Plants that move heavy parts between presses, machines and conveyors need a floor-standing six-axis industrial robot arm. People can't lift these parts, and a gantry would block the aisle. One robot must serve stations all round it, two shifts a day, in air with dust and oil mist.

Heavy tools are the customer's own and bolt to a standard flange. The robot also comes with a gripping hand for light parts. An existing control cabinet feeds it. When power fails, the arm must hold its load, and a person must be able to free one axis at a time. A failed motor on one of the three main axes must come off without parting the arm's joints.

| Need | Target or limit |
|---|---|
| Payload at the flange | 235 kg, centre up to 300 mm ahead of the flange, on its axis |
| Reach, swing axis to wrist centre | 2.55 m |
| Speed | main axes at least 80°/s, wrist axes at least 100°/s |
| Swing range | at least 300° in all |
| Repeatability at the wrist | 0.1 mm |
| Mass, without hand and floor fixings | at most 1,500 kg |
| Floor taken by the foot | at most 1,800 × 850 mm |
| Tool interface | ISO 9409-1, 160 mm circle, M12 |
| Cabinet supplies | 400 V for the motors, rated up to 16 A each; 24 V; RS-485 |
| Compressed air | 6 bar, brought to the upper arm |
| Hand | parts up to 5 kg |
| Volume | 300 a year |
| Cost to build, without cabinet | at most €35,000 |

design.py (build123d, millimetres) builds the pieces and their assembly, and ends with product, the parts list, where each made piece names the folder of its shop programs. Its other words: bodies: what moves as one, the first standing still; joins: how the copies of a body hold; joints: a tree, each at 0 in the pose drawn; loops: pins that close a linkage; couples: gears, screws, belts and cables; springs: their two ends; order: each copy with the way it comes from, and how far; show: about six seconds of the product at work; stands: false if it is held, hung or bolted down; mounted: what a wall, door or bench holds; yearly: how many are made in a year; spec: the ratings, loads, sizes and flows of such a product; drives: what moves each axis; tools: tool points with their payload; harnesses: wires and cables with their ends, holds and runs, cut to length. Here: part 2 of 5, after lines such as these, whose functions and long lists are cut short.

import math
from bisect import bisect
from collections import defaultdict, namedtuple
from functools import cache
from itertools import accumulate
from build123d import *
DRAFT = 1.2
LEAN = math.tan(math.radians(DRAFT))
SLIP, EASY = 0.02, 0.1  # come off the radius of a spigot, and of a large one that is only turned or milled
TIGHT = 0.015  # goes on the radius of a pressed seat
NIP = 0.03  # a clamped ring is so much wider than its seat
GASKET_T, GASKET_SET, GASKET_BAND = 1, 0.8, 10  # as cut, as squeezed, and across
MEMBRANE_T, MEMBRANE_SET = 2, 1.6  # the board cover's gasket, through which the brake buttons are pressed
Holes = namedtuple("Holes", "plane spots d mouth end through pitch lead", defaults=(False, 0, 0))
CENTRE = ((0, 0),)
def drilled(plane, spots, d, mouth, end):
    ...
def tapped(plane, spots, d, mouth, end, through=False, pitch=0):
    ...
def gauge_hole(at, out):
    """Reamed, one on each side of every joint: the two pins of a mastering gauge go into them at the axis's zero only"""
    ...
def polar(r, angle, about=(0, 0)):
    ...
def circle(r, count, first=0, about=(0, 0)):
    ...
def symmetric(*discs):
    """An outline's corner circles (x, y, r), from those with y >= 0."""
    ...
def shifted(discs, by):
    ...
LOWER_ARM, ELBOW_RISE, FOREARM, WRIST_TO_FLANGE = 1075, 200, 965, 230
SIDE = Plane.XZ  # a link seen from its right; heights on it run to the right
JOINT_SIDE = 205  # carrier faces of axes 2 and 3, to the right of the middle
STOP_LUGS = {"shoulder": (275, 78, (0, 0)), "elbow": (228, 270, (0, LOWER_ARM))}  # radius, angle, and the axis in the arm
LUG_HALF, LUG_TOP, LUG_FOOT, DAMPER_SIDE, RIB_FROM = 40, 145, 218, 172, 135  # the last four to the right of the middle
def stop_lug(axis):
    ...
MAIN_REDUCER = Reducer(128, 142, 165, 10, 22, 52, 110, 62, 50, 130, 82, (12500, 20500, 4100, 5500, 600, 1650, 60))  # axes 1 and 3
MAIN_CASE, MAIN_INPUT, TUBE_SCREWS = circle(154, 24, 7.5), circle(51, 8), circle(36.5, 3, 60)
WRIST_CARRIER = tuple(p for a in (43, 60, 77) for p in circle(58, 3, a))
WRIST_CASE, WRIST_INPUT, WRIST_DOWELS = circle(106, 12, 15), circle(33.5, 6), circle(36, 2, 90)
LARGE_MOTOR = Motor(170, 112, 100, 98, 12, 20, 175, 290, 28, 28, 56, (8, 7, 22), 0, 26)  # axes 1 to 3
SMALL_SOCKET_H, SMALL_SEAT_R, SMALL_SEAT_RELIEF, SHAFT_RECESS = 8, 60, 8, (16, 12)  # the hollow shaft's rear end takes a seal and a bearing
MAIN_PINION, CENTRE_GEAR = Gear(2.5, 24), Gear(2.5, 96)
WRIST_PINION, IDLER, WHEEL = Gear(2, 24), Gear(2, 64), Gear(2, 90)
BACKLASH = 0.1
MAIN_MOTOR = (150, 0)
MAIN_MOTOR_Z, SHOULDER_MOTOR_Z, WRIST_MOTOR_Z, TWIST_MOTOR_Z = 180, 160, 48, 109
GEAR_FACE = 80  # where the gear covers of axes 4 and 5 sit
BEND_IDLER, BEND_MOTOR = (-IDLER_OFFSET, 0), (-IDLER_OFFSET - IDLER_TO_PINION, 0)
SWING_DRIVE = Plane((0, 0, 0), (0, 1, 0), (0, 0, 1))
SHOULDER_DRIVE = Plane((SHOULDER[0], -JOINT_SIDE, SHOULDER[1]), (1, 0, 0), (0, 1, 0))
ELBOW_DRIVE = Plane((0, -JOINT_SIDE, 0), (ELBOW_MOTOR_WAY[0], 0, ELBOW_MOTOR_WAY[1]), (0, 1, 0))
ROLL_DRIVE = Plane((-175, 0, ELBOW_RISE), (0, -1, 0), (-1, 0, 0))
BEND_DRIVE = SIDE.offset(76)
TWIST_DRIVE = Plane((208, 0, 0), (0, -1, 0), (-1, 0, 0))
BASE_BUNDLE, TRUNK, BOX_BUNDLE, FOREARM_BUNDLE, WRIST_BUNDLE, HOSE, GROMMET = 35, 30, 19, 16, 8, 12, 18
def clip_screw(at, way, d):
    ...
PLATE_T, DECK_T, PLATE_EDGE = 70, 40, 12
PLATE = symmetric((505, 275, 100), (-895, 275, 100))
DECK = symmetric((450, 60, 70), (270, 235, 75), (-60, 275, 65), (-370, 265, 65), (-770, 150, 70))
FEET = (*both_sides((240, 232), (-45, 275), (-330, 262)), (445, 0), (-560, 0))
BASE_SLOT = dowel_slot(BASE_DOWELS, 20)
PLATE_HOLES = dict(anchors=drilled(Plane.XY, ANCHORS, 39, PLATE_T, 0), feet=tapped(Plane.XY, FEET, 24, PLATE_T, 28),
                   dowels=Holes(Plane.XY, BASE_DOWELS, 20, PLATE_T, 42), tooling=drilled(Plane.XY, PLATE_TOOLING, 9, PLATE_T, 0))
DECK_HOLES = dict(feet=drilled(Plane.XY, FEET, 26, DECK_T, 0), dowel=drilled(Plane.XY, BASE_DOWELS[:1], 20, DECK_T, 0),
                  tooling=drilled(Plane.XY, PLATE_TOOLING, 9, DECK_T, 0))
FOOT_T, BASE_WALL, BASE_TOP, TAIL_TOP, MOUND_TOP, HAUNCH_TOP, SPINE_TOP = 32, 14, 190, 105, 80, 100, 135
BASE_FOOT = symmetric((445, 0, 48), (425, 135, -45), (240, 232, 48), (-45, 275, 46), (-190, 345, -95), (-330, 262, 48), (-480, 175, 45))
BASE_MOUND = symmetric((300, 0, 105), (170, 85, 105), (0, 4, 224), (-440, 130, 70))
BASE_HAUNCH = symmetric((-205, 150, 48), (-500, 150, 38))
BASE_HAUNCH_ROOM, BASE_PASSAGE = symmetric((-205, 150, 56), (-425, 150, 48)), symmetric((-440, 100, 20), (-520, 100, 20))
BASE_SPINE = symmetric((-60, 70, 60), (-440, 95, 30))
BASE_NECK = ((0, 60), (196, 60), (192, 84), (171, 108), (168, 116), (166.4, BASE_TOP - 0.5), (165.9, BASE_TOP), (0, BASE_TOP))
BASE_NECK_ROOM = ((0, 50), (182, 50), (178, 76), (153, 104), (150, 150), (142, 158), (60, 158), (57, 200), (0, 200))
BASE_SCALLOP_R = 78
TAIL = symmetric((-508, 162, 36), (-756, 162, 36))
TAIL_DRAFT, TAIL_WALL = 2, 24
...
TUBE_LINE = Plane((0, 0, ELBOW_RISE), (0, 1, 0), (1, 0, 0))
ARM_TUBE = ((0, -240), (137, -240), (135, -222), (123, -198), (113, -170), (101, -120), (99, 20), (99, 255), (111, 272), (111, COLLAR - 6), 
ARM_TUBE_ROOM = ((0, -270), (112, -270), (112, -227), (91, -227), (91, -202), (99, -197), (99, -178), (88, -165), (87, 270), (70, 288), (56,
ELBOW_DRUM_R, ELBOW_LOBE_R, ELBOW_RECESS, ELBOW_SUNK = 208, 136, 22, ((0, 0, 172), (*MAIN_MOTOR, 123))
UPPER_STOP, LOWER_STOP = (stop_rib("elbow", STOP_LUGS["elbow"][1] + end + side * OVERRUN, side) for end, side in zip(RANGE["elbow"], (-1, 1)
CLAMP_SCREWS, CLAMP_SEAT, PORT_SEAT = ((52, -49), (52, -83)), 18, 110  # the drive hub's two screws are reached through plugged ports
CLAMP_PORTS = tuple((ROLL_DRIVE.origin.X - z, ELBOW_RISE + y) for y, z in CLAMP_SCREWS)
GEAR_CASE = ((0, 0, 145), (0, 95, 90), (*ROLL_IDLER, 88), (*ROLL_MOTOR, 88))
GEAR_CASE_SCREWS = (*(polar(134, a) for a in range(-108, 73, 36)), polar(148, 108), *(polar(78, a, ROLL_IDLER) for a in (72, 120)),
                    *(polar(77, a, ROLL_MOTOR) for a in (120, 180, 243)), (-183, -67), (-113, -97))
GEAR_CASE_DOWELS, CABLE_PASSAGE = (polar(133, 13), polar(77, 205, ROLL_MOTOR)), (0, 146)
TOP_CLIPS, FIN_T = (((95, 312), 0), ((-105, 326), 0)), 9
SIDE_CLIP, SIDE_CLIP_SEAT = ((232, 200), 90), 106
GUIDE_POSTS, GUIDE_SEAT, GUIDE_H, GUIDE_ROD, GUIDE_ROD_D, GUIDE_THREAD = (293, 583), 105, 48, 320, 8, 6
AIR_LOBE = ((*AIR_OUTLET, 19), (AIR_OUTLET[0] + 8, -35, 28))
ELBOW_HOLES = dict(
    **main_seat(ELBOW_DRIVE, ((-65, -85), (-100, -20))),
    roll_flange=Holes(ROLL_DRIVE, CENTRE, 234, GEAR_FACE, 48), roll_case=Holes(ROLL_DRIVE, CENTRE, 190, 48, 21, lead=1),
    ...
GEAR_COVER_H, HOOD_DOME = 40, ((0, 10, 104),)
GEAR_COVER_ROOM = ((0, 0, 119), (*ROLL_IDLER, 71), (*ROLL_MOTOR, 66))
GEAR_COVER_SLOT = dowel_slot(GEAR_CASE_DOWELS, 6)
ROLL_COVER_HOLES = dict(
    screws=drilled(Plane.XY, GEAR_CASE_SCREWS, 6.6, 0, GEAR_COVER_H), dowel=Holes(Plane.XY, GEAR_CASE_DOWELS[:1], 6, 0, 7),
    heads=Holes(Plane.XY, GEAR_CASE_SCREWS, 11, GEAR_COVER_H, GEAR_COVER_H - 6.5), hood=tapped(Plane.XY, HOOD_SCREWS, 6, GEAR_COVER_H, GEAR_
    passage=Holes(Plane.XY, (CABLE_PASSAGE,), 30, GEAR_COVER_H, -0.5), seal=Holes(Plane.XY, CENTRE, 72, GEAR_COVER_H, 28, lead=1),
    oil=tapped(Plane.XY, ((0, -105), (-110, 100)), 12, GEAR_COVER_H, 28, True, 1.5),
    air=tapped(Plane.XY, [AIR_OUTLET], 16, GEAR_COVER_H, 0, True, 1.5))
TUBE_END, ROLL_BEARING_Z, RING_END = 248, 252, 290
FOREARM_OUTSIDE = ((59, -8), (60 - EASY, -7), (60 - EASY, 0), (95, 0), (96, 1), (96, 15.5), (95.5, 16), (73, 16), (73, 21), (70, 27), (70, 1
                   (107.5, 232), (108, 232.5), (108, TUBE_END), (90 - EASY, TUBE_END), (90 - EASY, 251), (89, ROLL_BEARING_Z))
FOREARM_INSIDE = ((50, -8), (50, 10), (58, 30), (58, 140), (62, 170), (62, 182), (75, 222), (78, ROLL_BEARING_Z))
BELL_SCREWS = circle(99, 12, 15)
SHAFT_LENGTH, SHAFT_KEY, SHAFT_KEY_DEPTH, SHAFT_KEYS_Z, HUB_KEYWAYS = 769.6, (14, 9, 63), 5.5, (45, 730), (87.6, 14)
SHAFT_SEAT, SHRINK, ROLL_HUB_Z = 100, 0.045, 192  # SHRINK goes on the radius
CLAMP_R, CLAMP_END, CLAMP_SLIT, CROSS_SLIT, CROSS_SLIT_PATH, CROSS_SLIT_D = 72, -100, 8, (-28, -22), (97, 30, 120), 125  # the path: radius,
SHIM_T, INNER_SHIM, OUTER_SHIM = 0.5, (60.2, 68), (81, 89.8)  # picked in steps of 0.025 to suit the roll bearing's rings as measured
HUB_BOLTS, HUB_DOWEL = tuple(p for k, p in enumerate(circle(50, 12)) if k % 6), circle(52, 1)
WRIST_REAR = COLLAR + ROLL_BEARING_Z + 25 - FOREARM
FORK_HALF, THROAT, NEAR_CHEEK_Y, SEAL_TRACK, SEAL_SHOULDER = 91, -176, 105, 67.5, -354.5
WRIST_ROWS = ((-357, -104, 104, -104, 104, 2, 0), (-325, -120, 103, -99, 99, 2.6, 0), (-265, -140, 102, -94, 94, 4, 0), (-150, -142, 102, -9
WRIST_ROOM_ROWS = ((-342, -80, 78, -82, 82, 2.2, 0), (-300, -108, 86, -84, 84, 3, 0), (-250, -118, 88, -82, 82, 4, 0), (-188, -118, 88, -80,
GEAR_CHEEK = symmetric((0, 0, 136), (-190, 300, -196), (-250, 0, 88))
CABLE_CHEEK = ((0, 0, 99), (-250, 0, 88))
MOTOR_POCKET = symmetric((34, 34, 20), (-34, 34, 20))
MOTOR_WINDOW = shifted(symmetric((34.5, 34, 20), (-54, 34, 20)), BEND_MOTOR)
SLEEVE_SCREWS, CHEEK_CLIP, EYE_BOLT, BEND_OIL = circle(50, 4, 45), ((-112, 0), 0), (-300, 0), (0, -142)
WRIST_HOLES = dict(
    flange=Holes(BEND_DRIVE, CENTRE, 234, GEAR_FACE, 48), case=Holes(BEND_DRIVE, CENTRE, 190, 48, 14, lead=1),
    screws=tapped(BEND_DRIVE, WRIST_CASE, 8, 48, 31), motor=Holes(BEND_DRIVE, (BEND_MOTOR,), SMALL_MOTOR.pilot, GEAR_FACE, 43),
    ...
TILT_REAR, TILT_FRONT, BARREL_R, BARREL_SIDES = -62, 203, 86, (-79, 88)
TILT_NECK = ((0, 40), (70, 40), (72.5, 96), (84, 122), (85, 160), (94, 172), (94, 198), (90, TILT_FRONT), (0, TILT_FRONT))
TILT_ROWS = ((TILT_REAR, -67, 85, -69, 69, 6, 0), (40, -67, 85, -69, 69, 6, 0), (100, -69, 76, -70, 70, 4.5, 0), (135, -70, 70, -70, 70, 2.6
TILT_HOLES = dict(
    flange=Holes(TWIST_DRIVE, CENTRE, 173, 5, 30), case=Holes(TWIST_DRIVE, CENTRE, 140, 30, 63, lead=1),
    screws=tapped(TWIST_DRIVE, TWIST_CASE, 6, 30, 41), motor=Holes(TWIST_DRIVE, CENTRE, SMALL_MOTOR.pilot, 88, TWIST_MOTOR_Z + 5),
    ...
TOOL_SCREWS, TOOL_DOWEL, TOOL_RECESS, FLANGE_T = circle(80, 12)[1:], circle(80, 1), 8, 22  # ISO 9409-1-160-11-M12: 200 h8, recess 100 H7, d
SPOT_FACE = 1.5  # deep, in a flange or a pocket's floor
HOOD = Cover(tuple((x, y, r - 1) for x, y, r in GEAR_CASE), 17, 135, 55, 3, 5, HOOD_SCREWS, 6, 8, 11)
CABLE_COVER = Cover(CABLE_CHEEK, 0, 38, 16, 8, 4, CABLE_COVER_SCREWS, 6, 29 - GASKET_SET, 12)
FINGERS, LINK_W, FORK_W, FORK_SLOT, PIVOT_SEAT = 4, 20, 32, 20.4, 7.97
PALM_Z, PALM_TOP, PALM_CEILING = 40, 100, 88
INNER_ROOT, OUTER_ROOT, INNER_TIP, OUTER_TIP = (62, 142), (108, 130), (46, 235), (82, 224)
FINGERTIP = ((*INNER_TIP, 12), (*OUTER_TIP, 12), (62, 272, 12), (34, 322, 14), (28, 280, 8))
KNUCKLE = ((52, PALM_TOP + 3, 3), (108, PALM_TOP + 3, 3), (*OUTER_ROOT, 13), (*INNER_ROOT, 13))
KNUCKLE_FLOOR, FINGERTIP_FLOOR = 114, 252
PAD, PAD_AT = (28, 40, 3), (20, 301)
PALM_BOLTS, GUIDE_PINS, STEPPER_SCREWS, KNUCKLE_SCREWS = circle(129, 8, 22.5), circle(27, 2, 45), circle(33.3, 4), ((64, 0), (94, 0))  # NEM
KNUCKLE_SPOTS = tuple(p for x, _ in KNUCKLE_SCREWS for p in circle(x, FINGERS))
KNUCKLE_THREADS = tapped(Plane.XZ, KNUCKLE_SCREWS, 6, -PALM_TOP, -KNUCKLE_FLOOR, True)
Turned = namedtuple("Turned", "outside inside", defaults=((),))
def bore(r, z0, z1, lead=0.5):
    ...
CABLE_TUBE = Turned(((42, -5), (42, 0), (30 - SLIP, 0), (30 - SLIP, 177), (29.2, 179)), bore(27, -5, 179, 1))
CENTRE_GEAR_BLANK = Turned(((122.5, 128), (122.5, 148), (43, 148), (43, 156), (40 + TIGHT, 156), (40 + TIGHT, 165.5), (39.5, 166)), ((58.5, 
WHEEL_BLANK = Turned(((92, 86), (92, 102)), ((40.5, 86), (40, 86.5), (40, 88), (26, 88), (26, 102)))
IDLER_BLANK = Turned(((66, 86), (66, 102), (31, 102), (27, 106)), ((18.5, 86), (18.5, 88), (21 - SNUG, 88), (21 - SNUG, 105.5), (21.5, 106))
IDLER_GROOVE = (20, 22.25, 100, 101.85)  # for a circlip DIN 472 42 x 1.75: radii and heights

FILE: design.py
CRANK_PIN = Turned(((27, 201), (27.5, 201.5), (27.5, 206), (22.5 + 2 * TIGHT, 206), (22.5 + 2 * TIGHT, CRANK_BOSS), (22.3, CRANK_BOSS + 2),
                    (22.3, 251), (20, 251), (20, 277.9), (19, 278.9)))
ROD_LENGTH, PISTON_T = 788, 25
PISTON_X = ROD_OUT - EYE_SHANK - ROD_LENGTH
SPRING_FITTED = round(SPRING_SEAT - PISTON_X, 2)
ROD = Turned(((10.3, -56), (12, -54.3), (12, 4 - PISTON_T), (12 - SLIP, 4 - PISTON_T), (12 - SLIP, 0), (19, 0), (20 - SLIP, 1), (20 - SLIP, ROD_LENGTH - 2), (19, ROD_LENGTH),
              (10, ROD_LENGTH), (10, ROD_LENGTH + 6), (12, ROD_LENGTH + 6), (12, ROD_LENGTH + 32.3), (10.3, ROD_LENGTH + 34)))
PISTON = Turned(((109, -PISTON_T), (110, 1 - PISTON_T), (110, 0), (83, 0), (83, 9), (82, 10)), ((12, -PISTON_T), (12, 0), (79, 0), (79, 9), (80, 10)))
BEARING_RING = Turned(((108, TUBE_END), (108, RING_END - 3), (105, RING_END)),
                      ((90.5, TUBE_END), (90, TUBE_END + 0.5), (90, 277 + SHIM_T - NIP), (80, 277 + SHIM_T - NIP), (80, 279), (82.5, 279), (82.5, RING_END - 1), (83, RING_END)))
ROLL_SHAFT = Turned(((38, 0), (40 - SLIP, 4), (40 - SLIP, SHAFT_SEAT), (41, SHAFT_SEAT + 2), (41, SHAFT_LENGTH - SHAFT_SEAT - 2), (40 + SHRINK, SHAFT_LENGTH - SHAFT_SEAT),
                     (40 + SHRINK, SHAFT_LENGTH - 1), (39, SHAFT_LENGTH)), ((31, 0), (31, SHAFT_LENGTH)))
DRIVE_HUB = Turned(((CLAMP_R - 3, CLAMP_END), (CLAMP_R, CLAMP_END + 3), (CLAMP_R, -12), (82, -12), (83, -11), (83, 3)),
                   ((42, CLAMP_END), (40, CLAMP_END + 2), (40, 0), (78, 0), (78, 2.5), (78.5, 3)))
ROLL_HUB = Turned(((59, ROLL_HUB_Z), (60, ROLL_HUB_Z + 1), (68, 224), (68, ROLL_BEARING_Z - SHIM_T + NIP), (60 - SLIP / 2, ROLL_BEARING_Z - SHIM_T + NIP), (60 - SLIP / 2, 276.5),
                   (60 - EASY, 277), (60 - EASY, 281), (59, 282)), bore(40, ROLL_HUB_Z, 282, 1))  # shrunk on, its seat swells to the bearing's bore
BEARING_SLEEVE = Turned(((39.5, 78), (40 + TIGHT, 78.5), (40 + TIGHT, 88), (42.5, 88), (43 - EASY, 88.5), (43 - EASY, 105), (58, 105), (58, 108), (57, 109)), bore(35, 78, 109, 2.5))
TOOL_FLANGE = Turned(((99, -25), (100 - SLIP, -24), (100 - SLIP, -1), (99, 0)),
                     ((56.5, -25), (56, -24.5), (56, -FLANGE_T), (4.05, -FLANGE_T), (4.05, -TOOL_RECESS), (50, -TOOL_RECESS), (50, -0.5), (50.5, 0)))
GUIDE_POST = Turned(((2.3, -8.5), (3, -7.8), (3, -2), (2.3, -2), (2.3, 0), (11, 0), (11, 10), (7, 20), (7, GUIDE_H + 9), (6, GUIDE_H + 10)))
ADAPTER = Turned(((49, -5), (50 - 3 * SLIP, -4), (50 - 3 * SLIP, 0), (100, 0), (115, 22), (141, 22), (142, 23), (142, PALM_Z), (104 - EASY, PALM_Z), (104 - EASY, PALM_Z + 3), (103, PALM_Z + 4)),
                 ((10, -5), (10, 10), (93, 10), (96, PALM_Z + 4)))
PALM = Turned(((142, PALM_Z), (142, 53), (141, 54), (117, 54), (115, PALM_TOP - 3), (112, PALM_TOP)),
              ((104.5, PALM_Z), (104, PALM_Z + 0.5), (104, PALM_CEILING), (19.05, PALM_CEILING), (19.05, PALM_TOP)))
SPOOL = Turned(((34.5, -16), (35, -15.5), (35, -8.05), (18, -8.05), (18, 8.05), (35, 8.05), (35, 15.5), (34.5, 16)), bore(8 - TIGHT, -16, 16))
# Axes 1 to 5 run in oil, axis 6 in grease. This tube's rear end runs in a lip seal and a ball bearing, which sit in the motor's shaft
WIRE_TUBE, WIRE_TUBE_LEAD = (8, 1, 284), 0.2  # outside, wall, length
FOREARM_TUBE = Turned(FOREARM_OUTSIDE, FOREARM_INSIDE)
TUBE_GROOVE = (28.4, 30, 4, 6.8)  # for an O-ring 57 x 2: radii and heights
CABLE_TUBE_HOLES = drilled(Plane.XY, TUBE_SCREWS, 5.5, -5, 0)
CENTRE_GEAR_HOLES = drilled(Plane.XY, MAIN_INPUT, 6.6, 130, 148)
WHEEL_HOLES = drilled(Plane.XY, WRIST_INPUT, 5.5, 102, 88)
TRUNNION_HOLES = drilled(Plane.XY, TRUNNION_SCREWS, 9, -8, 0)
CRANK_PIN_THREAD = tapped(Plane.XY, CENTRE, 12, 278.9, 254.5)
POST_ON_RING = Plane((0, 0, GUIDE_POSTS[1] - COLLAR), (1, 0, 0), (0, 1, 0))
BEARING_RING_HOLES = (tapped(Plane.XY, BELL_SCREWS, 8, TUBE_END, TUBE_END + 16), Holes(POST_ON_RING, CENTRE, 24, 108, GUIDE_SEAT),
                      tapped(POST_ON_RING, CENTRE, GUIDE_THREAD, GUIDE_SEAT, GUIDE_SEAT - 10), gauge_hole((0, -108, 275), (0, -1, 0)))
DRIVE_HUB_HOLES = dict(carrier=tapped(Plane.XY, WRIST_CARRIER, 10, 0, -14.5), heads=Holes(Plane.YZ, CLAMP_SCREWS, 26, 62, CLAMP_SEAT),
                       edges=Holes(Plane.YZ, shifted(CLAMP_SCREWS, (16, 0)), 20, 44, CLAMP_SEAT + 6),  # takes the seats' feather edges off
                       screws=drilled(Plane.YZ, CLAMP_SCREWS, 17.5, CLAMP_SEAT, 2), clamp=tapped(Plane.YZ, CLAMP_SCREWS, 16, 0, -58, True))
ROLL_HUB_HOLES = (drilled(Plane.XY, HUB_BOLTS, 11, 282, ROLL_HUB_Z), Holes(Plane.XY, HUB_DOWEL, 6, 282, 272))
SPOOL_GUIDES = drilled(Plane.XY, GUIDE_PINS, 6.1, 16, -16)
SLEEVE_HOLES = drilled(Plane.XY, SLEEVE_SCREWS, 6.6, 109, 105)
GUIDE_POST_HOLES = (drilled(Plane.YZ, [(0, GUIDE_H)], GUIDE_ROD_D + 0.2, 7, -7), tapped(Plane.XY, CENTRE, 5, GUIDE_H + 10, GUIDE_H + 2.5, True))
ADAPTER_HOLES = (drilled(Plane.XY, TOOL_SCREWS[::2], 13.5, 10, 0), drilled(Plane.XY, TOOL_DOWEL, 12, 10, 0), drilled(Plane.XY, PALM_BOLTS, 11, PALM_Z, 22))
PALM_HOLES = (drilled(Plane.XY, PALM_BOLTS, 11, 54, PALM_Z), drilled(Plane.XY, STEPPER_SCREWS, 5.5, PALM_TOP, PALM_CEILING),
              drilled(Plane.XY, KNUCKLE_SPOTS, 6.6, PALM_TOP, PALM_CEILING), drilled(Plane.XY, GUIDE_PINS, 5.98, PALM_TOP, PALM_CEILING))


# Features that many pieces share

def belt(discs, less=0):
    """The outline round corner circles (x, y, r), anticlockwise; r < 0 is a hollow corner. less sets it in."""
    discs = [(Vector(x, y), r - less) for x, y, r in discs]
    if len(discs) == 1:
        return Pos(discs[0][0]) * Rot(0, 0, 77) * Wire.make_circle(discs[0][1])
    pairs = list(zip(discs, discs[1:] + discs[:1]))
    normals = [math.atan2((b - a).Y, (b - a).X) - math.acos((ra - rb) / (b - a).length) for (a, ra), (b, rb) in pairs]
    on = lambda c, r, angle: c + Vector(math.cos(angle), math.sin(angle)) * r
    edges = []
    for k, ((a, ra), (b, rb)) in enumerate(pairs):
        turn = (normals[k] - normals[k - 1]) % math.copysign(math.tau, ra)
        edges.append(Edge.make_three_point_arc(on(a, ra, normals[k - 1]), on(a, ra, normals[k] - turn / 2), on(a, ra, normals[k])))
        edges.append(Edge.make_line(on(a, ra, normals[k]), on(b, rb, normals[k])))
    return Wire(edges)


def pad(plane, discs, foot, top, edge=0, draft=DRAFT, less=0):
    """A drafted boss on a belt outline, from the height foot to top, with its top edge rounded."""
    with BuildPart() as boss:
        if draft:
            add(Solid.make_loft([Pos(0, 0, foot) * belt(discs, less), Pos(0, 0, top) * belt(discs, less + abs(top - foot) * math.tan(math.radians(draft)))], ruled=True))
        else:
            extrude(Face(Pos(0, 0, foot) * belt(discs, less)), top - foot, dir=(0, 0, 1))
        if edge:
            fillet(boss.edges().group_by(Axis.Z)[-1 if top > foot else 0], edge)
    return plane * boss.part


def spun(profile, plane=Plane.XY):
    """A solid of revolution about the plane's z, from a closed profile of (radius, z)."""
    with BuildPart() as solid:
        with BuildSketch(Plane.XZ):
            with BuildLine():
                Polyline(*profile, close=True)
            make_face()
        revolve(axis=Axis.Z)
    return solid.part if plane == Plane.XY else plane * solid.part


def turned(shape):
    inside = shape.inside or ((0, shape.outside[0][1]), (0, shape.outside[-1][1]))
    return spun([*shape.outside, *inside[::-1]])


def ring(r0, r1, z0, z1):
    return spun([(r0, z0), (r1, z0), (r1, z1), (r0, z1)])


def drill(*groups):
    """Cuts groups of holes into the piece that is being built. A blind thread's core goes two pitches deeper."""
    for h in groups:
        way = math.copysign(1, h.end - h.mouth)
        mouth = [(h.d / 2 + h.lead, h.mouth), (h.d / 2, h.mouth + way * h.lead)] if h.lead else [(h.d / 2, h.mouth)]
        core = [(core_size(h) / 2, h.end), (core_size(h) / 2, h.end + 2 * way * h.pitch)] if h.pitch and not h.through else []
        wall = [*mouth, (h.d / 2, h.end), *core]
        tool = spun([(0, h.mouth), *wall, (0, wall[-1][1])])
        add([h.plane * Pos(x, y) * tool for x, y in h.spots], mode=Mode.SUBTRACT)


def core_size(h):
    return round(h.d - h.pitch, 1)


def section(x, y0, y1, z0, z1, above, below, mid, draft):
    """A link's outline across x: widest at the height mid, and as full as the powers above and below say (2 is an ellipse)."""
    y, half, edges = (y0 + y1) / 2, (y1 - y0) / 2, []
    for high, power in ((z1 - mid, above), (z0 - mid, below)):
        lean = draft * abs(high)
        turns = [k * math.pi / 400 for k in range(401)]
        rise = [math.sin(t) ** (2 / power) if 0 < k < 400 else 0 for k, t in enumerate(turns)]
        fine = [Vector(x, y + (half - lean * r) * math.copysign(abs(math.cos(t)) ** (2 / power), math.cos(t)), mid + high * r) for t, r in zip(turns, rise)]
        run = [0, *accumulate((b - a).length for a, b in zip(fine, fine[1:]))]
        spots = [(bisect(run, s := run[-1] * k / 12) - 1, s) for k in range(1, 12)]
        points = [fine[0], *(fine[i] + (fine[i + 1] - fine[i]) * ((s - run[i]) / (run[i + 1] - run[i])) for i, s in spots), fine[-1]]
        ways = [Vector(0, -lean, way * high).normalized() * (run[-1] / 12) for way in (1, -1)]
        edges.append(Edge.make_spline(points, ways, parameters=list(range(13)), scale=False))
    return Wire(edges)


def barrel(row, depth):
    """Rows that close a link's end round a joint of that radius."""
    x, y0, y1, z0, z1, above, below, mid = row
    y, rows = (y0 + y1) / 2, []
    for f in (0.12, 0.2, 0.3, 0.4, 0.5, 0.6, 0.7, 0.8, 0.87, 0.93, 0.97, 0.99, 1):
        fz = 1 - (1 - f) ** 4 * 1.3
        rows.append((x + depth * (1 - math.sqrt(1 - f * f)), y + (y0 - y) * f, y + (y1 - y) * f, mid + (z0 - mid) * fz, mid + (z1 - mid) * fz, above, below, mid))
    return rows


def even(rows, count):
    """Rows at even steps, on curves that pass through the given ones and never overshoot them."""
    steps = [math.hypot(b[0] - a[0], max(abs(v - u) for u, v in zip(a[1:5], b[1:5]))) for a, b in zip(rows, rows[1:])]
    rates = [[(v - u) / h for u, v in zip(a, b)] for a, b, h in zip(rows, rows[1:], steps)]
    slopes = [rates[0], *([2 * p * q / (p + q) if p * q > 0 else 0 for p, q in zip(a, b)] for a, b in zip(rates, rates[1:])), rates[-1]]
    out = []
    for i in range(count):
        s, k = i * sum(steps) / (count - 1), 0
        while k < len(steps) - 1 and s > steps[k]:
            s, k = s - steps[k], k + 1
        t, h = s / steps[k], steps[k]
        out.append([(1 + 2 * t) * (1 - t) ** 2 * a + t * (1 - t) ** 2 * h * p + t * t * (3 - 2 * t) * b + t * t * (t - 1) * h * q
                    for a, b, p, q in zip(rows[k], rows[k + 1], slopes[k], slopes[k + 1])])
    return out


def flowing(rows, wall=0, barrels=None, at=Plane.XY, count=10, draft=2):
    """A smooth solid along x through rows (x, y0, y1, z0, z1, fullness, parting); with wall, the room inside it."""
    rows = [(x, y0 + wall, y1 - wall, z0 + wall, z1 - wall, *(n if isinstance(n, tuple) else (n, n)), mid) for x, y0, y1, z0, z1, n, mid in rows]
    if barrels:
        first, last = (rows[0][0] + wall, *rows[0][1:]), (rows[-1][0] - wall, *rows[-1][1:])
        rows = [*barrel(first, barrels[0] - wall), *rows[1:-1], *barrel(last, wall - barrels[1])[::-1]]
    rows = even(rows, count)
    near = [(rows[max(k - 1, 0)], rows[min(k + 1, count - 1)]) for k in range(count)]
    steep = [min(math.hypot(1, max(abs(b[1] - a[1]), abs(b[2] - a[2])) / (b[0] - a[0])), 4) for a, b in near]
    return Solid.make_loft([at * section(*row, math.tan(math.radians(draft)) * s) for row, s in zip(rows, steep)])


def wedge(plane, x0, x1, reach=600, draft=DRAFT):
    """All between x0 and x1 on a parting plane, narrowing by the draft to both sides of it."""
    lean = reach * math.tan(math.radians(draft))
    with BuildPart() as slab:
        with BuildSketch(Plane.XZ):
            Polygon((x0, 0), (x0 + lean, -reach), (x1 - lean, -reach), (x1, 0), (x1 - lean, reach), (x0 + lean, reach), align=None)
        extrude(amount=1500, both=True)
    return plane * slab.part


def teeth(gear):
    """A spur gear's outline: involutes of 20 degrees, a tooth on +x."""
    pitch = gear.module * gear.teeth / 2
    base, root, tip = pitch * math.cos(math.radians(20)), pitch - 1.25 * gear.module, pitch + gear.module
    involute = lambda r: math.tan(a := math.acos(min(base / r, 1))) - a
    half = lambda r: math.degrees((math.pi * gear.module / 2 - BACKLASH) / (2 * pitch) + involute(pitch) - involute(r))
    start = max(base, root)
    radii = [start + (tip - start) * f for f in (0, 0.2, 0.55, 1)]
    edges = []
    for k in range(gear.teeth):
        a = 360 * k / gear.teeth
        for side in (-1, 1):
            edges.append(Edge.make_spline([Vector(polar(r, a + side * half(r))) for r in radii]))
            if root < base:
                edges.append(Edge.make_line(polar(root, a + side * half(root)), polar(base, a + side * half(base))))
        edges.append(Edge.make_three_point_arc(polar(tip, a - half(tip)), polar(tip, a), polar(tip, a + half(tip))))
        edges.append(Edge.make_line(polar(root, a + half(root)), polar(root, a + 360 / gear.teeth - half(root))))
    return Face(Wire.combine(edges)[0])


# Floor plate, base and pedestal. A casting's "stock" is what its machined faces have on them as cast.

def make_floor_plate():
    with BuildPart() as plate:
        add(pad(Plane.XY, PLATE, 0, PLATE_T, PLATE_EDGE, draft=0))
        drill(*PLATE_HOLES.values())
    return plate.part


def make_deck():
    with BuildPart() as deck:
        add(pad(Plane.XY, DECK, 0, DECK_T, PLATE_EDGE, draft=0))
        drill(*DECK_HOLES.values())
        add(pad(Plane.XY, BASE_SLOT, 0, DECK_T, draft=0), mode=Mode.SUBTRACT)
    return deck.part


def base_body(stock=0):
    with BuildPart() as lug:
        add(pad(Plane.YZ, STOP_LUG, -STOP_CIRCLE - STOP_LUG_W, STOP_LUG_W - STOP_CIRCLE, draft=0))
        add(wedge(Plane.XY, -STOP_CIRCLE - STOP_LUG_W / 2, STOP_LUG_W / 2 - STOP_CIRCLE), mode=Mode.INTERSECT)
    with BuildPart() as base:
        add(pad(Plane.XY, BASE_MOUND, 0, MOUND_TOP, 22, draft=12))
        add(pad(Plane.XY, BASE_HAUNCH, 0, HAUNCH_TOP, 18, draft=5, less=-22))
        fillet(base.edges(Select.NEW), 20)
        for x, y in FEET[4:6]:
            add(pad(Plane.XY, [(x, y, BASE_SCALLOP_R + 30)], SPINE_TOP, -1, draft=14), mode=Mode.SUBTRACT)  # room for the rear bolts
            fillet(base.edges(Select.NEW), 8)
        with Locations((TAIL[0][0] + TAIL[0][2] - 14, 0, 0)):
            Box(200, 600, 400, align=(Align.MAX, Align.CENTER, Align.CENTER), mode=Mode.SUBTRACT)
        add(pad(Plane.XY, BASE_FOOT, 0, FOOT_T + 2, 6, draft=3))
        fillet(base.edges(Select.NEW), 6)
        add(pad(Plane.XY, BASE_SPINE, 60, SPINE_TOP, 10, draft=4))
        add(spun([(r, z + stock * (z > BASE_TOP - 1)) for r, z in BASE_NECK]))
        add([lug.part, pad(Plane.XY, [(-STOP_CIRCLE, 0, 17), (-150, 0, 17)], SPINE_TOP - 5, BASE_TOP - 12, 5, draft=3)])
        add(pad(Plane.XY, TAIL, 0, TAIL_TOP + stock, draft=TAIL_DRAFT))
    return base.part


def base_room():
    with BuildPart() as room:
        add(pad(Plane.XY, BASE_MOUND, -10, MOUND_TOP - BASE_WALL, 12, draft=12, less=BASE_WALL + 2))
        add(pad(Plane.XY, BASE_HAUNCH_ROOM, -10, HAUNCH_TOP - BASE_WALL, 10, draft=5))
        add(pad(Plane.XY, BASE_PASSAGE, -10, HAUNCH_TOP - BASE_WALL - 2, 10, draft=3))
        for x, y in FEET[4:6]:
            add(pad(Plane.XY, [(x, y, BASE_SCALLOP_R + 30 + BASE_WALL)], SPINE_TOP, -11, draft=14), mode=Mode.SUBTRACT)
        add(pad(Plane.XY, BASE_SPINE, 50, SPINE_TOP - BASE_WALL, 6, draft=4, less=BASE_WALL))
        add(pad(Plane.XY, symmetric((-STOP_CIRCLE, 125, 32)), SPINE_TOP, 101, 5, draft=5), mode=Mode.SUBTRACT)  # rib under the stop lug
        add([pad(Plane.XY, [(x, y, 22)], top, top - LIFT_THREAD, 3, draft=3) for spots, top in BASE_LIFTS for x, y in spots], mode=Mode.SUBTRACT)
        add(spun(BASE_NECK_ROOM))
        add(pad(Plane.XY, TAIL, -10, TAIL_TOP + 10, draft=TAIL_DRAFT, less=TAIL_WALL))
        add(pad(Plane.XY, symmetric((-497, 200, 10), (-585, 200, 10)), -11, FOOT_T + 2, 4), mode=Mode.SUBTRACT)  # bridge for the eighth bolt
        with BuildSketch(TAIL_FACE.offset(8)):
            with Locations((0, PANEL_Z)):
                RectangleRounded(*PANEL_WINDOW, 10)
        extrude(amount=-40)
    return room.part


def make_base():
    with BuildPart() as base:
        add(base_body())
        add(base_room(), mode=Mode.SUBTRACT)
        drill(*BASE_HOLES.values())
        add(pad(Plane.XY, BASE_SLOT, 0, BASE_HOLES["foot_dowel"].end, draft=0), mode=Mode.SUBTRACT)
    return base.part


def pedestal_body(stock=0):
    with BuildPart() as pedestal:
        add(pad(Plane.XY, [(0, 0, 163)], PEDESTAL_H, 4, 4, draft=2))
        rib = pad(Plane.XY, PEDESTAL_RIB, PEDESTAL_H, 14, 4, draft=4)
        add([Rot(0, 0, 360 * k / PEDESTAL_RIBS) * rib for k in range(PEDESTAL_RIBS)])
        fillet(pedestal.edges(Select.NEW), 6)
        add(pad(Plane.XY, [(0, 0, 128 - EASY + stock)], 5, -5 - stock, draft=DRAFT * bool(stock)))
        chamfer(pedestal.edges().group_by(Axis.Z)[0], 1)
    return pedestal.part


def pedestal_room():
    return spun([(0, -15), (98, -15), (96, 35), (90, 41), (52, 41), (48, 45), (48, 53), (52, 57), (90, 57), (96, 63), (98, 110), (0, 110)])


def make_pedestal():
    with BuildPart() as pedestal:
        add(pedestal_body())
        add(pedestal_room(), mode=Mode.SUBTRACT)
        drill(*PEDESTAL_HOLES.values())
    return pedestal.part


# Frame

def frame_body(stock=0):
    parting, near, far = Plane((0, -FRAME_FACE, 0), (0, 0, 1), (0, 1, 0)), NEAR_CHEEK_FACE + CHEEK_T, FAR_CHEEK_FACE - CHEEK_T
    with BuildPart() as skirt:
        add(pad(Plane.XY, SKIRT, 0, 140, draft=0))
        add(wedge(parting, MAIN_REDUCER.nose - 2, 300), mode=Mode.INTERSECT)
    with BuildPart() as frame:
        add(pad(Plane.XY, PLATFORM, PLATFORM_Z[0] - 5, PLATFORM_Z[1] + 5, draft=0))
        add(wedge(parting, *PLATFORM_Z, draft=1.05), mode=Mode.INTERSECT)
        fillet([e for e in frame.edges() if e.bounding_box().size.Z < 20 and e.bounding_box().size.X < 700], 6)
        add(skirt.part)
        fillet(frame.edges(Select.NEW), 6)
        add(pad(SIDE, FRAME_WEB, FRAME_FACE, WEB_BACK, 5))
        add(pad(SIDE, FRAME_EAR, FRAME_FACE, WEB_BACK, 4, draft=3))
        add(pad(SIDE, FRAME_COLUMN, FRAME_FACE, DRUM_BACK, 18))
        fillet(frame.edges(Select.NEW), 4)
        add(pad(SIDE, FRAME_POCKET, DRUM_BACK + 1, WEB_BACK, 8, draft=2), mode=Mode.SUBTRACT)
        fillet(frame.edges(Select.NEW), 6)
        add([pad(SIDE, rib, start, DRUM_BACK - 1, 4) for rib, start in ((FRONT_STOP, RIB_FROM), (REAR_STOP, WEB_BACK - 5))])
        add(pad(SIDE, NEAR_CHEEK, FRAME_FACE + 5, near - CHEEK_PAD_H, 8))
        add(pad(SIDE, FAR_CHEEK, far + CHEEK_PAD_H, FAR_CHEEK_FACE, 6))
        add(pad(BUTTRESS_LINE, BUTTRESS, -BUTTRESS_T * 3 / 4, BUTTRESS_T / 4, 5, draft=11))
        add([pad(SIDE, [(*TRUNNION, CHEEK_PAD_R)], face - way * CHEEK_PAD_H, face + way * stock, draft=10) for face, way in ((near, 1), (far, -1))])
        add(pad(SWING_DRIVE, [(*MAIN_MOTOR, PINION_POCKET_R)], 140, PINION_POCKET_Z, 6))
        add(pad(Plane.XY, STOP_BOSS, 140, STOP_BOSS_Z, 6))
        add([pad(SIDE, FRAME_RIM, FRAME_FACE, 5, 4), pad(SIDE, [(*FRAME_BOSS, 24), (FRAME_BOSS[0], 170, 24)], FRAME_FACE, -10, 6)])
        add(pad(SIDE, FRAME_RECESS, FRAME_FACE, FRAME_FACE + RECESS_DEPTH, 2, draft=2), mode=Mode.SUBTRACT)
        add(pad(SIDE, FRAME_WINDOW, WEB_BACK + 1, FRAME_FACE, draft=3), mode=Mode.SUBTRACT)
        add(pad(SIDE, shifted(BOX, BOARD_BOX), FRAME_FACE, -BOX_FACE))
        add(pad(SIDE, shifted(symmetric((105, 8, 8), (-105, 8, 8)), (BOARD_BOX[0], PLATFORM_Z[1] - 2)), FRAME_FACE, 3 - BOX_FACE))
        add(pad(SIDE, shifted(BOX, BOARD_BOX), -BOX_FACE - 10, -BOX_FLOOR, 2, draft=1.5, less=BOX_WALL), mode=Mode.SUBTRACT)
        if stock:
            add(pad(SHOULDER_DRIVE, [(0, 0, LARGE_MOTOR.corner)], SHOULDER_MOTOR_Z, SHOULDER_MOTOR_Z + stock, draft=10))
            add(pad(SIDE, [(*TRUNNION, 44)], FAR_CHEEK_FACE, FAR_CHEEK_FACE + stock, draft=10))
    return frame.part


def frame_rooms():
    """The chamber of axis 1, the hollow under the platform, that in the stop pin's boss, and the chamber of axis 2."""
    with BuildPart() as under:
        add(pad(Plane.XY, PLATFORM, 90, 166, 6, draft=0, less=16))
        add(pad(Plane.XY, [(0, 0, 196)], 80, 170, draft=0), mode=Mode.SUBTRACT)
        add(pad(SWING_DRIVE, [(*MAIN_MOTOR, 68)], 80, 170, draft=0), mode=Mode.SUBTRACT)
        add([pad(SWING_DRIVE, [(x, y, 20)], 170, 152, draft=0) for x, y in FRAME_HOLES["motor_screws"].spots], mode=Mode.SUBTRACT)
        add(pad(Plane.XY, [(-75, -440, 12), (-75, -100, 13)], 80, 170, draft=0), mode=Mode.SUBTRACT)  # rib under the far cheek
        add(pad(Plane.XY, STOP_BOSS, 80, 170, draft=0, less=-3), mode=Mode.SUBTRACT)
    shoulder = ((0, 0), (203, 0), (202, 46), (198, 50), (166, 50), (166, 75), (174, 80), (174, 86), (198, 94), (198, 120), (183, 135), (0, 135))
    return spun(MAIN_ROOM, SWING_DRIVE), under.part, pad(Plane.XY, [(STOP_CIRCLE, 0, 21)], STOP_BOSS_Z - 10, 166, 6, draft=0), spun(shoulder, SHOULDER_DRIVE)


def make_frame():
    with BuildPart() as frame:
        add(frame_body())
        for room in frame_rooms():
            add(room, mode=Mode.SUBTRACT)
        drill(*FRAME_HOLES.values())
    return frame.part


# Balancer

def balancer_body(stock=0):
    rows = [(x, z0, z1, y0, y1, n, mid) for x, y0, y1, z0, z1, n, mid in BALANCER_ROWS]
    with BuildPart() as flange:
        add(pad(Plane.YZ, BALANCER_FLANGE, BALANCER_REAR - 3 * stock, BALANCER_REAR + 40, draft=0))
        add(wedge(SIDE, BALANCER_REAR - 2 * stock if stock else -600, BALANCER_REAR + 24, 200), mode=Mode.INTERSECT)
        add(wedge(Plane.ZX, -156, 156), mode=Mode.INTERSECT)
    with BuildPart() as housing:
        add(flowing(rows, at=SIDE))
        add(wedge(SIDE, -600, 149), mode=Mode.INTERSECT)
        add(spun([(0, 140), (70, 140), (52, 160), (48, BALANCER_NOSE + 2), (0, BALANCER_NOSE + 2)], Plane.YZ))
        add(wedge(SIDE, -600, BALANCER_NOSE), mode=Mode.INTERSECT)
        add(flange.part)
        fillet(housing.edges(Select.NEW), 8)
        for side in (1, -1):
            add(pad(SIDE, [(0, 0, 54)], side * 100, side * BALANCER_HALF, 4, draft=8))
            fillet(housing.edges(Select.NEW), 8)
            if stock:
                add(pad(SIDE, [(0, 0, 44)], side * BALANCER_HALF, side * (BALANCER_HALF + stock), draft=10))
            add(pad(SIDE, [(*BALANCER_BOSS, 46)], side * 100, side * 136, 6, draft=12))
            fillet(housing.edges(Select.NEW), 4)
            add(pad(SIDE, BALANCER_RIB, side * 100, side * 133, 3, draft=8))
            fillet(housing.edges(Select.NEW), 3)
            add(pad(SIDE, [(-490, 140, 14), (60, 134, 14)], 0, side * 42, 6, draft=4))  # spine
    return housing.part


def balancer_room():
    rows = [(x, z0, z1, y0, y1, n, mid) for x, y0, y1, z0, z1, n, mid in BALANCER_ROWS[:-1]]
    rows[0], rows[-1] = (BALANCER_REAR + 30, *rows[0][1:]), (SPRING_SEAT, *rows[-1][1:])
    with BuildPart() as room:
        add(flowing(rows, 10, at=SIDE))
        add(pad(Plane.YZ, [(0, 0, 55)], SPRING_SEAT + 1, 105, 4, draft=4), mode=Mode.SUBTRACT)  # centres the inner spring
        add(pad(Plane.YZ, [(0, 0, 110)], BALANCER_REAR - 20, BALANCER_REAR + 40, draft=0))
    return room.part

def make_balancer_housing():
    with BuildPart() as housing:
        add(balancer_body())
        add(balancer_room(), mode=Mode.SUBTRACT)
        drill(*BALANCER_HOLES.values())
    return housing.part


def balancer_cap_body():
    with BuildPart() as cap:
        add(pad(Plane.XY, BALANCER_FLANGE, 0, 42, 10, draft=3))
        add(pad(Plane.XY, [(0, 0, 85)], 40, 58, 8, draft=15))
        fillet(cap.edges(Select.NEW), 8)
        add(pad(Plane.XY, [(0, 0, 42)], 56, 78, 10, draft=10))
        fillet(cap.edges(Select.NEW), 6)
    return cap.part


def balancer_cap_room():
    return spun([(0, -8), (116, -8), (113, 24), (107, 30), (74, 30), (68, 46), (32, 46), (27, 66), (0, 66)])


def make_balancer_cap():
    with BuildPart() as cap:
        add(balancer_cap_body())
        add(balancer_cap_room(), mode=Mode.SUBTRACT)
        drill(*BALANCER_CAP_HOLES.values())
    return cap.part


# Lower arm

def arm_body(stock=0):
    with BuildPart() as arm:
        add(flowing(ARM_ROWS, 0, ARM_ENDS, Plane.ZX, 36))
        for (x, z), relief, _ in ARM_HUBS:
            add(pad(SIDE, [(x, z, relief + 22)], 140, ARM_RELIEF, 10, draft=16), mode=Mode.SUBTRACT)
        add(pad(SIDE, CRANK_WEB, ARM_PARTING, ARM_RELIEF, 6, draft=3))
        add(pad(SIDE, [(*CRANK, 44)], ARM_PARTING - 2, CRANK_BOSS, 2, draft=8))
        for (x, z), _, flange in ARM_HUBS:
            add(pad(SIDE, [(x, z, flange)], ARM_PARTING - 8, ARM_FACE - stock, draft=3))
            add(pad(SIDE, [(x, z, HUB_BOSS_R)], ARM_PARTING - 2, HUB_FACE + stock))
        add(spun(VENT_BOSS, SIDE.shift_origin(SIDE.from_local_coords(ARM_VENTS[0]))))
        add([pad(SIDE, stop_lug(axis), LUG_FOOT, LUG_TOP, less=(DAMPER_SIDE - LUG_FOOT) * LEAN) for axis in STOP_LUGS])
    return arm.part


def arm_room():
    with BuildPart() as room:
        add(flowing(ARM_ROWS, ARM_WALL, ARM_ENDS, Plane.ZX, 36))
        for (x, z), relief, _ in ARM_HUBS:
            add(pad(SIDE, [(x, z, relief + 22 + ARM_WALL)], 140, ARM_RELIEF + 16, 10, draft=16), mode=Mode.SUBTRACT)
            add(pad(SIDE, [(x, z, 160)], 200, ARM_PARTING + 4, draft=0), mode=Mode.SUBTRACT)  # bolting flange
            add(pad(SIDE, [(x, z, 160)], HUB_FACE + 20, HUB_FACE - 28, draft=0), mode=Mode.SUBTRACT)  # rim for the cover
        for axis in STOP_LUGS:
            add(pad(SIDE, stop_lug(axis), 200, ARM_PARTING - 3, 4, draft=3, less=-35), mode=Mode.SUBTRACT)  # thicker wall behind the lug
        add(pad(SIDE, [(*clip_screw(*ARM_CLIP, TRUNK), 18), (*ARM_EARTH, 19)], 400, ARM_CLIP_SEAT, 3, draft=3), mode=Mode.SUBTRACT)
        for (x, z), _, _ in ARM_HUBS:
            add(pad(SIDE, [(x, z, 131)], ARM_PARTING + 4, HUB_FACE + 25, draft=0))
        add(pad(SIDE, [(0, LOWER_ARM, 52)], 180, ARM_PARTING + 10, draft=0))
        add(pad(SIDE, ARM_WINDOW, 140, 215, draft=0))
        add(pad(SIDE, [(*ARM_PORT, 22)], 140, 215, draft=0))
    return room.part


def make_lower_arm():
    with BuildPart() as arm:
        add(arm_body())
        add(arm_room(), mode=Mode.SUBTRACT)
        drill(*ARM_HOLES.values(), *DAMPER_THREADS)
    return arm.part


# Elbow housing

def elbow_recess():
    """The sunk face round axis 3, in which motor 3 stands."""
    return pad(ELBOW_DRIVE, ELBOW_SUNK, JOINT_SIDE, JOINT_SIDE - ELBOW_RECESS, 4, draft=6)


def elbow_body(stock=0):
    rear = ROLL_DRIVE.origin.X - GEAR_FACE
    with BuildPart() as case:
        add(pad(ROLL_DRIVE, GEAR_CASE, 40, GEAR_FACE + 4 * stock, draft=0))
        add(wedge(SIDE, rear - 2.5 * stock if stock else -400, ROLL_DRIVE.origin.X - WRIST_MOTOR_Z + 8, draft=1.05), mode=Mode.INTERSECT)
    with BuildPart() as housing:
        add(pad(ELBOW_DRIVE, [(0, 0, ELBOW_DRUM_R), (*MAIN_MOTOR, ELBOW_LOBE_R)], JOINT_SIDE, 104, 30, draft=5))
        add(pad(ELBOW_DRIVE, [(0, 0, 192)], 150, MAIN_REDUCER.nose, 6, draft=2))
        fillet(housing.edges(Select.NEW), 8)
        add([pad(SIDE, rib, start, JOINT_SIDE - MAIN_REDUCER.nose - 1, 4) for rib, start in ((UPPER_STOP, 60), (LOWER_STOP, RIB_FROM))])
        add(pad(SIDE, [(-200, 88, 32)], 0, 86, 12, draft=3))
        fillet(housing.edges(Select.NEW), 8)
        add(elbow_recess(), mode=Mode.SUBTRACT)
        add(spun([*ARM_TUBE[:-1], *([(ARM_TUBE[-2][0], COLLAR + 2 * stock)] if stock else []), (0, COLLAR + 2 * stock)], TUBE_LINE.rotated((30, 0, 0))))
        add(case.part)
        add(pad(SIDE, [(x, z, 28) for x, z in CLAMP_PORTS], 50, PORT_SEAT + 2, 4, draft=4))
        for (x, z), _ in TOP_CLIPS:
            for side in (1, -1):
                add(pad(SIDE, [(x - 25, 285, 14), (x + 25, 285, 14), (x, z + 18, 13)], 0, side * FIN_T, 2, draft=3))
        add(pad(SIDE, [(*clip_screw(*SIDE_CLIP, FOREARM_BUNDLE), 18), (*SIDE_CLIP[0], 19)], -80, -SIDE_CLIP_SEAT, 3, draft=5))
        fillet(housing.edges(Select.NEW), 6)
        if stock:
            add(wedge(SIDE, -400, COLLAR + 1.5 * stock), mode=Mode.INTERSECT)
    return housing.part


def elbow_rooms():
    """The chamber of axis 3, and the inside of the arm tube."""
    with BuildPart() as tube:
        add(spun(ARM_TUBE_ROOM, TUBE_LINE))
        add(spun([(0, 60), (181, 60), (181, 135), (148, 168), (0, 168)], ELBOW_DRIVE), mode=Mode.SUBTRACT)
    with BuildPart() as chamber:
        add([spun(MAIN_ROOM, ELBOW_DRIVE), pad(ELBOW_DRIVE, [(60, 0, 122), (*MAIN_MOTOR, 102)], 153, 120, 8, draft=3)])
    return chamber.part, tube.part


def make_elbow_housing():
    with BuildPart() as housing:
        add(elbow_body())
        for room in elbow_rooms():
            add(room, mode=Mode.SUBTRACT)
        drill(*ELBOW_HOLES.values())
    return housing.part


# Wrist

def wrist_body(stock=0):
    across = Plane((0, 0, 0), (0, 1, 0), (0, 0, 1))
    far = BEND_DRIVE.origin.Y - GEAR_FACE
    with BuildPart() as gear_cheek:
        add(pad(SIDE, GEAR_CHEEK, FORK_HALF - 5, -far + 3 * stock, draft=0))
        add(wedge(across, far - 2 * stock if stock else -200, -FORK_HALF, 200), mode=Mode.INTERSECT)
    with BuildPart() as cable_cheek:
        add(pad(SIDE, CABLE_CHEEK, 5 - FORK_HALF, -NEAR_CHEEK_Y - 3 * stock, draft=0))
        add(wedge(across, FORK_HALF, NEAR_CHEEK_Y + 2 * stock if stock else 200, 200), mode=Mode.INTERSECT)
    with BuildPart() as housing:
        add(flowing(WRIST_ROWS))
        add(wedge(Plane.XY, WRIST_ROWS[0][0] + 0.5, THROAT, 200), mode=Mode.INTERSECT)
        add(gear_cheek.part)
        fillet(housing.edges(Select.NEW), 8)
        add(cable_cheek.part)
        if not stock:
            drill(Holes(Plane.YZ, CENTRE, 168, WRIST_REAR, SEAL_SHOULDER))
        add(pad(Plane.YZ, [(0, 0, SEAL_TRACK + stock)], -345, WRIST_REAR - 2 * stock, draft=0))
        if stock:
            add(wedge(Plane.XY, WRIST_REAR - 1.5 * stock, 300, 200), mode=Mode.INTERSECT)
    return housing.part


def wrist_room(stock=0):
    with BuildPart() as room:
        add(flowing(WRIST_ROOM_ROWS))
        add(pad(BEND_DRIVE, MOTOR_WINDOW, -206, WRIST_MOTOR_Z + 3, draft=0))
        add(pad(BEND_DRIVE, [(*BEND_MOTOR, SMALL_SEAT_R)], WRIST_MOTOR_Z + 10, WRIST_MOTOR_Z - stock, draft=0), mode=Mode.SUBTRACT)
    return room.part


def make_wrist_housing():
    with BuildPart() as housing:
        add(wrist_body())
        add(wrist_room(), mode=Mode.SUBTRACT)
        drill(*WRIST_HOLES.values())
    return housing.part


def tilt_body(stock=0):
    with BuildPart() as tilt:
        add(flowing([(TILT_REAR - 12, *TILT_ROWS[0][1:]), *TILT_ROWS[1:]]))
        add(pad(SIDE, [(0, 0, BARREL_R)], -BARREL_SIDES[0] + 2 * stock, -BARREL_SIDES[1] - 2 * stock, draft=0))
        if stock:
            add(wedge(Plane((0, 0, 0), (0, 1, 0), (0, 0, 1)), BARREL_SIDES[0] - 1.5 * stock, BARREL_SIDES[1] + 1.5 * stock), mode=Mode.INTERSECT)
        add(spun([*TILT_NECK[:-1], *([(TILT_NECK[-2][0], TILT_FRONT + 2 * stock)] if stock else []), (0, TILT_FRONT + 2 * stock)], Plane.YZ.rotated((20, 0, 0))))
        if stock:
            add(wedge(Plane.XY, TILT_REAR - 1.5 * stock, TILT_FRONT + 1.5 * stock), mode=Mode.INTERSECT)
        else:
            split(bisect_by=Plane.YZ.offset(TILT_REAR))
    return tilt.part


def tilt_room(stock=0):
    seat = TWIST_DRIVE.origin.X - TWIST_MOTOR_Z
    with BuildPart() as room:
        add(pad(Plane.YZ, MOTOR_POCKET, TILT_REAR - 20, seat + 3, draft=0))
        add(pad(Plane.YZ, symmetric((60, 14, 12), (30, 14, 12)), TILT_REAR - 20, 20, draft=0))  # cable channel
        add(pad(Plane.YZ, [(0, 0, SMALL_SEAT_R)], seat + 10, seat - stock, draft=0), mode=Mode.SUBTRACT)
        add(spun([(0, -15), (82, -15), (82, 26), (66, 26), (66, 82), (60, 89), (31, 89), (31, 125), (0, 125)], TWIST_DRIVE))
    return room.part


def make_tilting_body():
    with BuildPart() as tilt:
        add(tilt_body())
        add(tilt_room(), mode=Mode.SUBTRACT)
        drill(*TILT_HOLES.values())
    return tilt.part


# Covers

def cover_body(c):
    with BuildPart() as cover:
        add(pad(Plane.XY, c.outline, 0, c.height, c.edge, c.draft, c.rim))
        if c.rim:
            add(pad(Plane.XY, c.outline, 0, c.grip + SPOT_FACE, 1.5, draft=3))
        if c.pocket:
            add([spun([(0, c.grip + SPOT_FACE), (c.pocket / 2 - 0.5, c.grip + SPOT_FACE), (c.pocket / 2 + 0.5, c.height + 1), (0, c.height + 1)], Plane((x, y, 0)))
                 for x, y in c.screws], mode=Mode.SUBTRACT)
        if c is HOOD:
            add(pad(Plane.XY, HOOD_DOME, 100, 235, 45, draft=16))
            fillet(cover.edges(Select.NEW), 8)
        if c is CABLE_COVER:
            add(pad(Plane.XY, [(-45, 0, 58)], c.height + 1, c.height - 2.5, draft=45), mode=Mode.SUBTRACT)
    return cover.part


def cover_room(c):
    with BuildPart() as room:
        add(pad(Plane.XY, c.outline, -8, c.height - c.wall, c.edge - c.wall, c.draft,
                c.rim + (c.wall - 8 * math.sin(math.radians(c.draft))) / math.cos(math.radians(c.draft))))
        if not c.rim:
            add([pad(Plane.XY, [(x, y, c.screw + 9)], c.height, -9, draft=2) for x, y in c.screws], mode=Mode.SUBTRACT)
        if c is HOOD:
            add(pad(Plane.XY, HOOD_DOME, 100, 235 - c.wall, 45 - c.wall, draft=16, less=c.wall))
        if c is CABLE_COVER:
            add(pad(Plane.XY, [(-45, 0, 62)], c.height, c.height - c.wall - 2.5, draft=45), mode=Mode.SUBTRACT)
    return room.part


def cover_holes(c):
    heads = Holes(Plane.XY, c.screws, c.seat, c.grip + SPOT_FACE if c.rim or c.pocket else c.height, c.grip)
    return drilled(Plane.XY, c.screws, round(1.1 * c.screw, 1), 0, c.grip), heads


def make_cover(c):
    with BuildPart() as cover:
        add(cover_body(c))
        add(cover_room(c), mode=Mode.SUBTRACT)
        drill(*cover_holes(c))
    return cover.part


def make_gasket(c):
    with BuildPart() as gasket:
        with BuildSketch():
            add(Face(belt(c.outline)))
            add(Face(belt(c.outline, GASKET_BAND)), mode=Mode.SUBTRACT)
            for spot in c.screws:
                with Locations(spot):
                    Circle(max(c.screw + 1, round(belt(c.outline).distance_to((*spot, 0))) - 7))
                    Circle(0.55 * c.screw, mode=Mode.SUBTRACT)
        extrude(amount=GASKET_T)
    return gasket.part


def make_roll_gear_gasket():
    with BuildPart() as gasket:
        with BuildSketch():
            add(Face(belt(GEAR_CASE)))
            add(Face(belt(GEAR_COVER_ROOM)), mode=Mode.SUBTRACT)
            for spots, d in ((GEAR_CASE_SCREWS + GEAR_CASE_DOWELS, 6.6), ([CABLE_PASSAGE], 31)):
                with Locations(*spots):
                    Circle(d / 2, mode=Mode.SUBTRACT)
        extrude(amount=GASKET_T)
    return gasket.part


def roll_cover_body(stock=0):
    with BuildPart() as cover:
        add(pad(Plane.XY, GEAR_CASE, 0, GEAR_COVER_H + stock))
        add(pad(Plane.XY, AIR_LOBE, 0, GEAR_COVER_H + stock))
    return cover.part


def roll_cover_room():
    return pad(Plane.XY, GEAR_COVER_ROOM, -8, 29, 5, draft=3)


def make_roll_gear_cover():
    with BuildPart() as cover:
        add(roll_cover_body())
        add(roll_cover_room(), mode=Mode.SUBTRACT)
        drill(*ROLL_COVER_HOLES.values())
        add(pad(Plane.XY, GEAR_COVER_SLOT, 0, ROLL_COVER_HOLES["dowel"].end, draft=0), mode=Mode.SUBTRACT)
    return cover.part


# Sheet and boards

def pierced(size, corner, thickness, *holes):
    with BuildPart() as plate:
        with BuildSketch():
            RectangleRounded(*size, corner)
            for spots, d in holes:
                with Locations(*spots):
                    Circle(d / 2, mode=Mode.SUBTRACT)
        extrude(amount=thickness)
    return plate.part


def make_connector_plate():
    with BuildPart() as plate:
        with BuildSketch():
            with Locations((0, PANEL_Z)):
                RectangleRounded(*PANEL, 8)
            with Locations(POWER_SOCKET):
                RectangleRounded(112, 35, 3, mode=Mode.SUBTRACT)  # Han 24B cut-out
            for spots, d in ((PANEL_SCREWS, 6.6), (POWER_SCREWS, 4), ([SIGNAL_SOCKET], 25.4), ([AIR_INLET], 20.4)):
                with Locations(*spots):
                    Circle(d / 2, mode=Mode.SUBTRACT)
        extrude(amount=PANEL_T)
    return plate.part


def make_board_cover():
    return pierced(LID, LID_CORNER, LID_T, (BOX_SCREWS, 5.5), (shifted(BRAKE_SCREWS, BRAKE_BOARD_AT), 3.4), (shifted(BRAKE_BUTTONS, BRAKE_BOARD_AT), 15))


def make_board_gasket():
    return pierced(LID, LID_CORNER, MEMBRANE_T, (BOX_SCREWS, 5.5), (shifted(BRAKE_SCREWS, BRAKE_BOARD_AT), 7))


def make_measuring_board():
    return pierced(MEASURING_BOARD, 3, BOARD_T, (MEASURING_SCREWS, 3.2), (BATTERY_HOLES, 2.3))


def make_brake_board():
    return pierced(BRAKE_BOARD, 3, BOARD_T, (BRAKE_SCREWS, 3.2))


def make_shoulder_ring():
    with BuildPart() as trim:
        add(ring(RING[0], RING[1], 0, RING[2]))
        drill(drilled(Plane.XY, RING_SCREWS, 6.6, 0, RING[2]))
    return trim.part


def make_cable_bracket():
    with BuildPart() as bracket:
        with BuildSketch(Plane.YZ.offset(BRACKET_X[0])) as angle:
            back = -BRACKET_LEG - BRACKET_T
            Polygon((-98, 0), (-BRACKET_LEG, 0), (-BRACKET_LEG, BRACKET_H), (back, BRACKET_H), (back, BRACKET_T), (-98, BRACKET_T), align=None)
            for corner, radius in (((-BRACKET_LEG, 0), 2 * BRACKET_T), ((back, BRACKET_T), BRACKET_T)):
                fillet(angle.vertices().sort_by_distance(corner)[0], radius)
        extrude(amount=BRACKET_X[1] - BRACKET_X[0])
        drill(drilled(Plane.XY, BRACKET_SCREWS, 6.6, 0, BRACKET_T), BRACKET_CLIP_HOLE)
    return bracket.part


# Gears

def spur_gear(blank, gear, z0, z1):
    with BuildPart() as wheel:
        extrude(Pos(0, 0, z0) * teeth(gear), z1 - z0, dir=(0, 0, 1))
        hub = blank.outside[2:]
        if hub:
            add(spun([(0, z1), *hub, (0, hub[-1][1])]))
        add(spun([(0, z0), *blank.inside, (0, blank.inside[-1][1])]), mode=Mode.SUBTRACT)
    return wheel.part


def keyway_depth(motor):
    """From the axis to the floor of the hub's keyway, after DIN 6885."""
    return motor.shaft / 2 + {8: 3.3, 6: 2.8}[motor.key[0]]


def make_pinion(blank, gear, motor):
    with BuildPart() as pinion:
        add(spur_gear(blank, gear, -motor.tip, -motor.shoulder))
        Box(keyway_depth(motor), motor.key[0], 4 * motor.tip, align=(Align.MIN, Align.CENTER, Align.CENTER), mode=Mode.SUBTRACT)
    return pinion.part


def make_centre_gear():
    with BuildPart() as gear:
        add(spur_gear(CENTRE_GEAR_BLANK, CENTRE_GEAR, 128, 148))
        drill(CENTRE_GEAR_HOLES)
    return gear.part


def make_wheel():
    with BuildPart() as gear:
        add(spur_gear(WHEEL_BLANK, WHEEL, 86, 102))
        drill(WHEEL_HOLES)
    return gear.part


def make_idler():
    with BuildPart() as idler:
        add(spur_gear(IDLER_BLANK, IDLER, 86, 102))
        add(ring(*IDLER_GROOVE), mode=Mode.SUBTRACT)
    return idler.part


# Turned pieces

def make_turned(shape, *holes):
    with BuildPart() as piece:
        add(turned(shape))
        drill(*holes)
    return piece.part


def make_cable_tube():
    with BuildPart() as tube:
        add(turned(CABLE_TUBE))
        add(ring(*TUBE_GROOVE), mode=Mode.SUBTRACT)
        drill(CABLE_TUBE_HOLES)
    return tube.part


def make_keyed_hub(shape, *holes):
    with BuildPart() as hub:
        add(turned(shape))
        Box(*HUB_KEYWAYS, 1000, mode=Mode.SUBTRACT)
        drill(*holes)
    return hub.part


def key_seat(key, radius, z, depth, height):
    """A parallel key lying along z on the +x side of a shaft, sunk to that depth."""
    with BuildPart() as seat:
        with BuildSketch(Plane.YZ.offset(radius - depth)):
            with Locations((0, z)):
                SlotOverall(key[2], key[0], rotation=90)
        extrude(amount=height)
    return seat.part


def make_roll_shaft():
    with BuildPart() as shaft:
        add(turned(ROLL_SHAFT))
        add([Rot(0, 0, a) * key_seat(SHAFT_KEY, 40, z, SHAFT_KEY_DEPTH, 10) for z in SHAFT_KEYS_Z for a in (0, 180)], mode=Mode.SUBTRACT)
    return shaft.part


def make_guide_rod():
    with BuildPart() as rod:
        Cylinder(GUIDE_ROD_D / 2, GUIDE_ROD, align=(Align.CENTER, Align.CENTER, Align.MIN))
    return rod.part


def make_wire_tube():
    d, wall, length = WIRE_TUBE
    with BuildPart() as tube:
        add(ring(d / 2 - wall, d / 2, 0, length))
        chamfer(tube.edges().filter_by(GeomType.CIRCLE), WIRE_TUBE_LEAD)
    return tube.part


def make_spring(wire, outside, *_):
    return ring(outside / 2 - wire, outside / 2, 0, SPRING_FITTED)


def make_rod_eye():
    with BuildPart() as eye:
        add(pad(Plane.XY, EYE, -EYE_T / 2, EYE_T / 2, draft=0))
        drill(*EYE_HOLES.values())
    return eye.part


# Hand. The links lie flat: x is the radius, y runs along the hand

def forked(outline, floor, way, pivots):
    with BuildPart() as fork:
        add(pad(Plane.XY, outline, -FORK_W / 2, FORK_W / 2, draft=0))
        with Locations((0, floor + way * 100)):
            Box(400, 200, FORK_SLOT, mode=Mode.SUBTRACT)
        drill(drilled(Plane.XY, pivots, PIVOT_SEAT, FORK_W / 2, -FORK_W / 2))
    return fork.part


def make_knuckle():
    with BuildPart() as knuckle:
        add(forked(KNUCKLE, KNUCKLE_FLOOR, 1, (INNER_ROOT, OUTER_ROOT)))
        drill(KNUCKLE_THREADS)
    return knuckle.part


def make_fingertip():
    return forked(FINGERTIP, FINGERTIP_FLOOR, -1, (INNER_TIP, OUTER_TIP))


def make_link(outline, pivots):
    with BuildPart() as link:
        add(pad(Plane.XY, outline, -LINK_W / 2, LINK_W / 2, draft=0))
        drill(drilled(Plane.XY, pivots, 10, LINK_W / 2, -LINK_W / 2))
    return link.part


def make_finger_pad():
    return pierced(PAD[:2], 4, PAD[2])


# Bought: servo motors

def motor_outline(m, share=1):
    with BuildSketch() as outline:
        Rectangle(share * (m.side - 4), share * (m.side - 4))
        chamfer(outline.vertices(), share * m.side * (0.27 if m is LARGE_MOTOR else 0.16))
        fillet(outline.vertices(), 0.1 * m.side)
    return outline.sketch


def motor_flutes(m):
    """Room along the corners for the screws and their key."""
    return Holes(Plane.XY, circle(m.circle + 1, 4, 45), 2 * m.screw + 4, m.flange, m.length)


def journal(m):
    return {28: 17.5, 19: 12.5}[m.shaft]
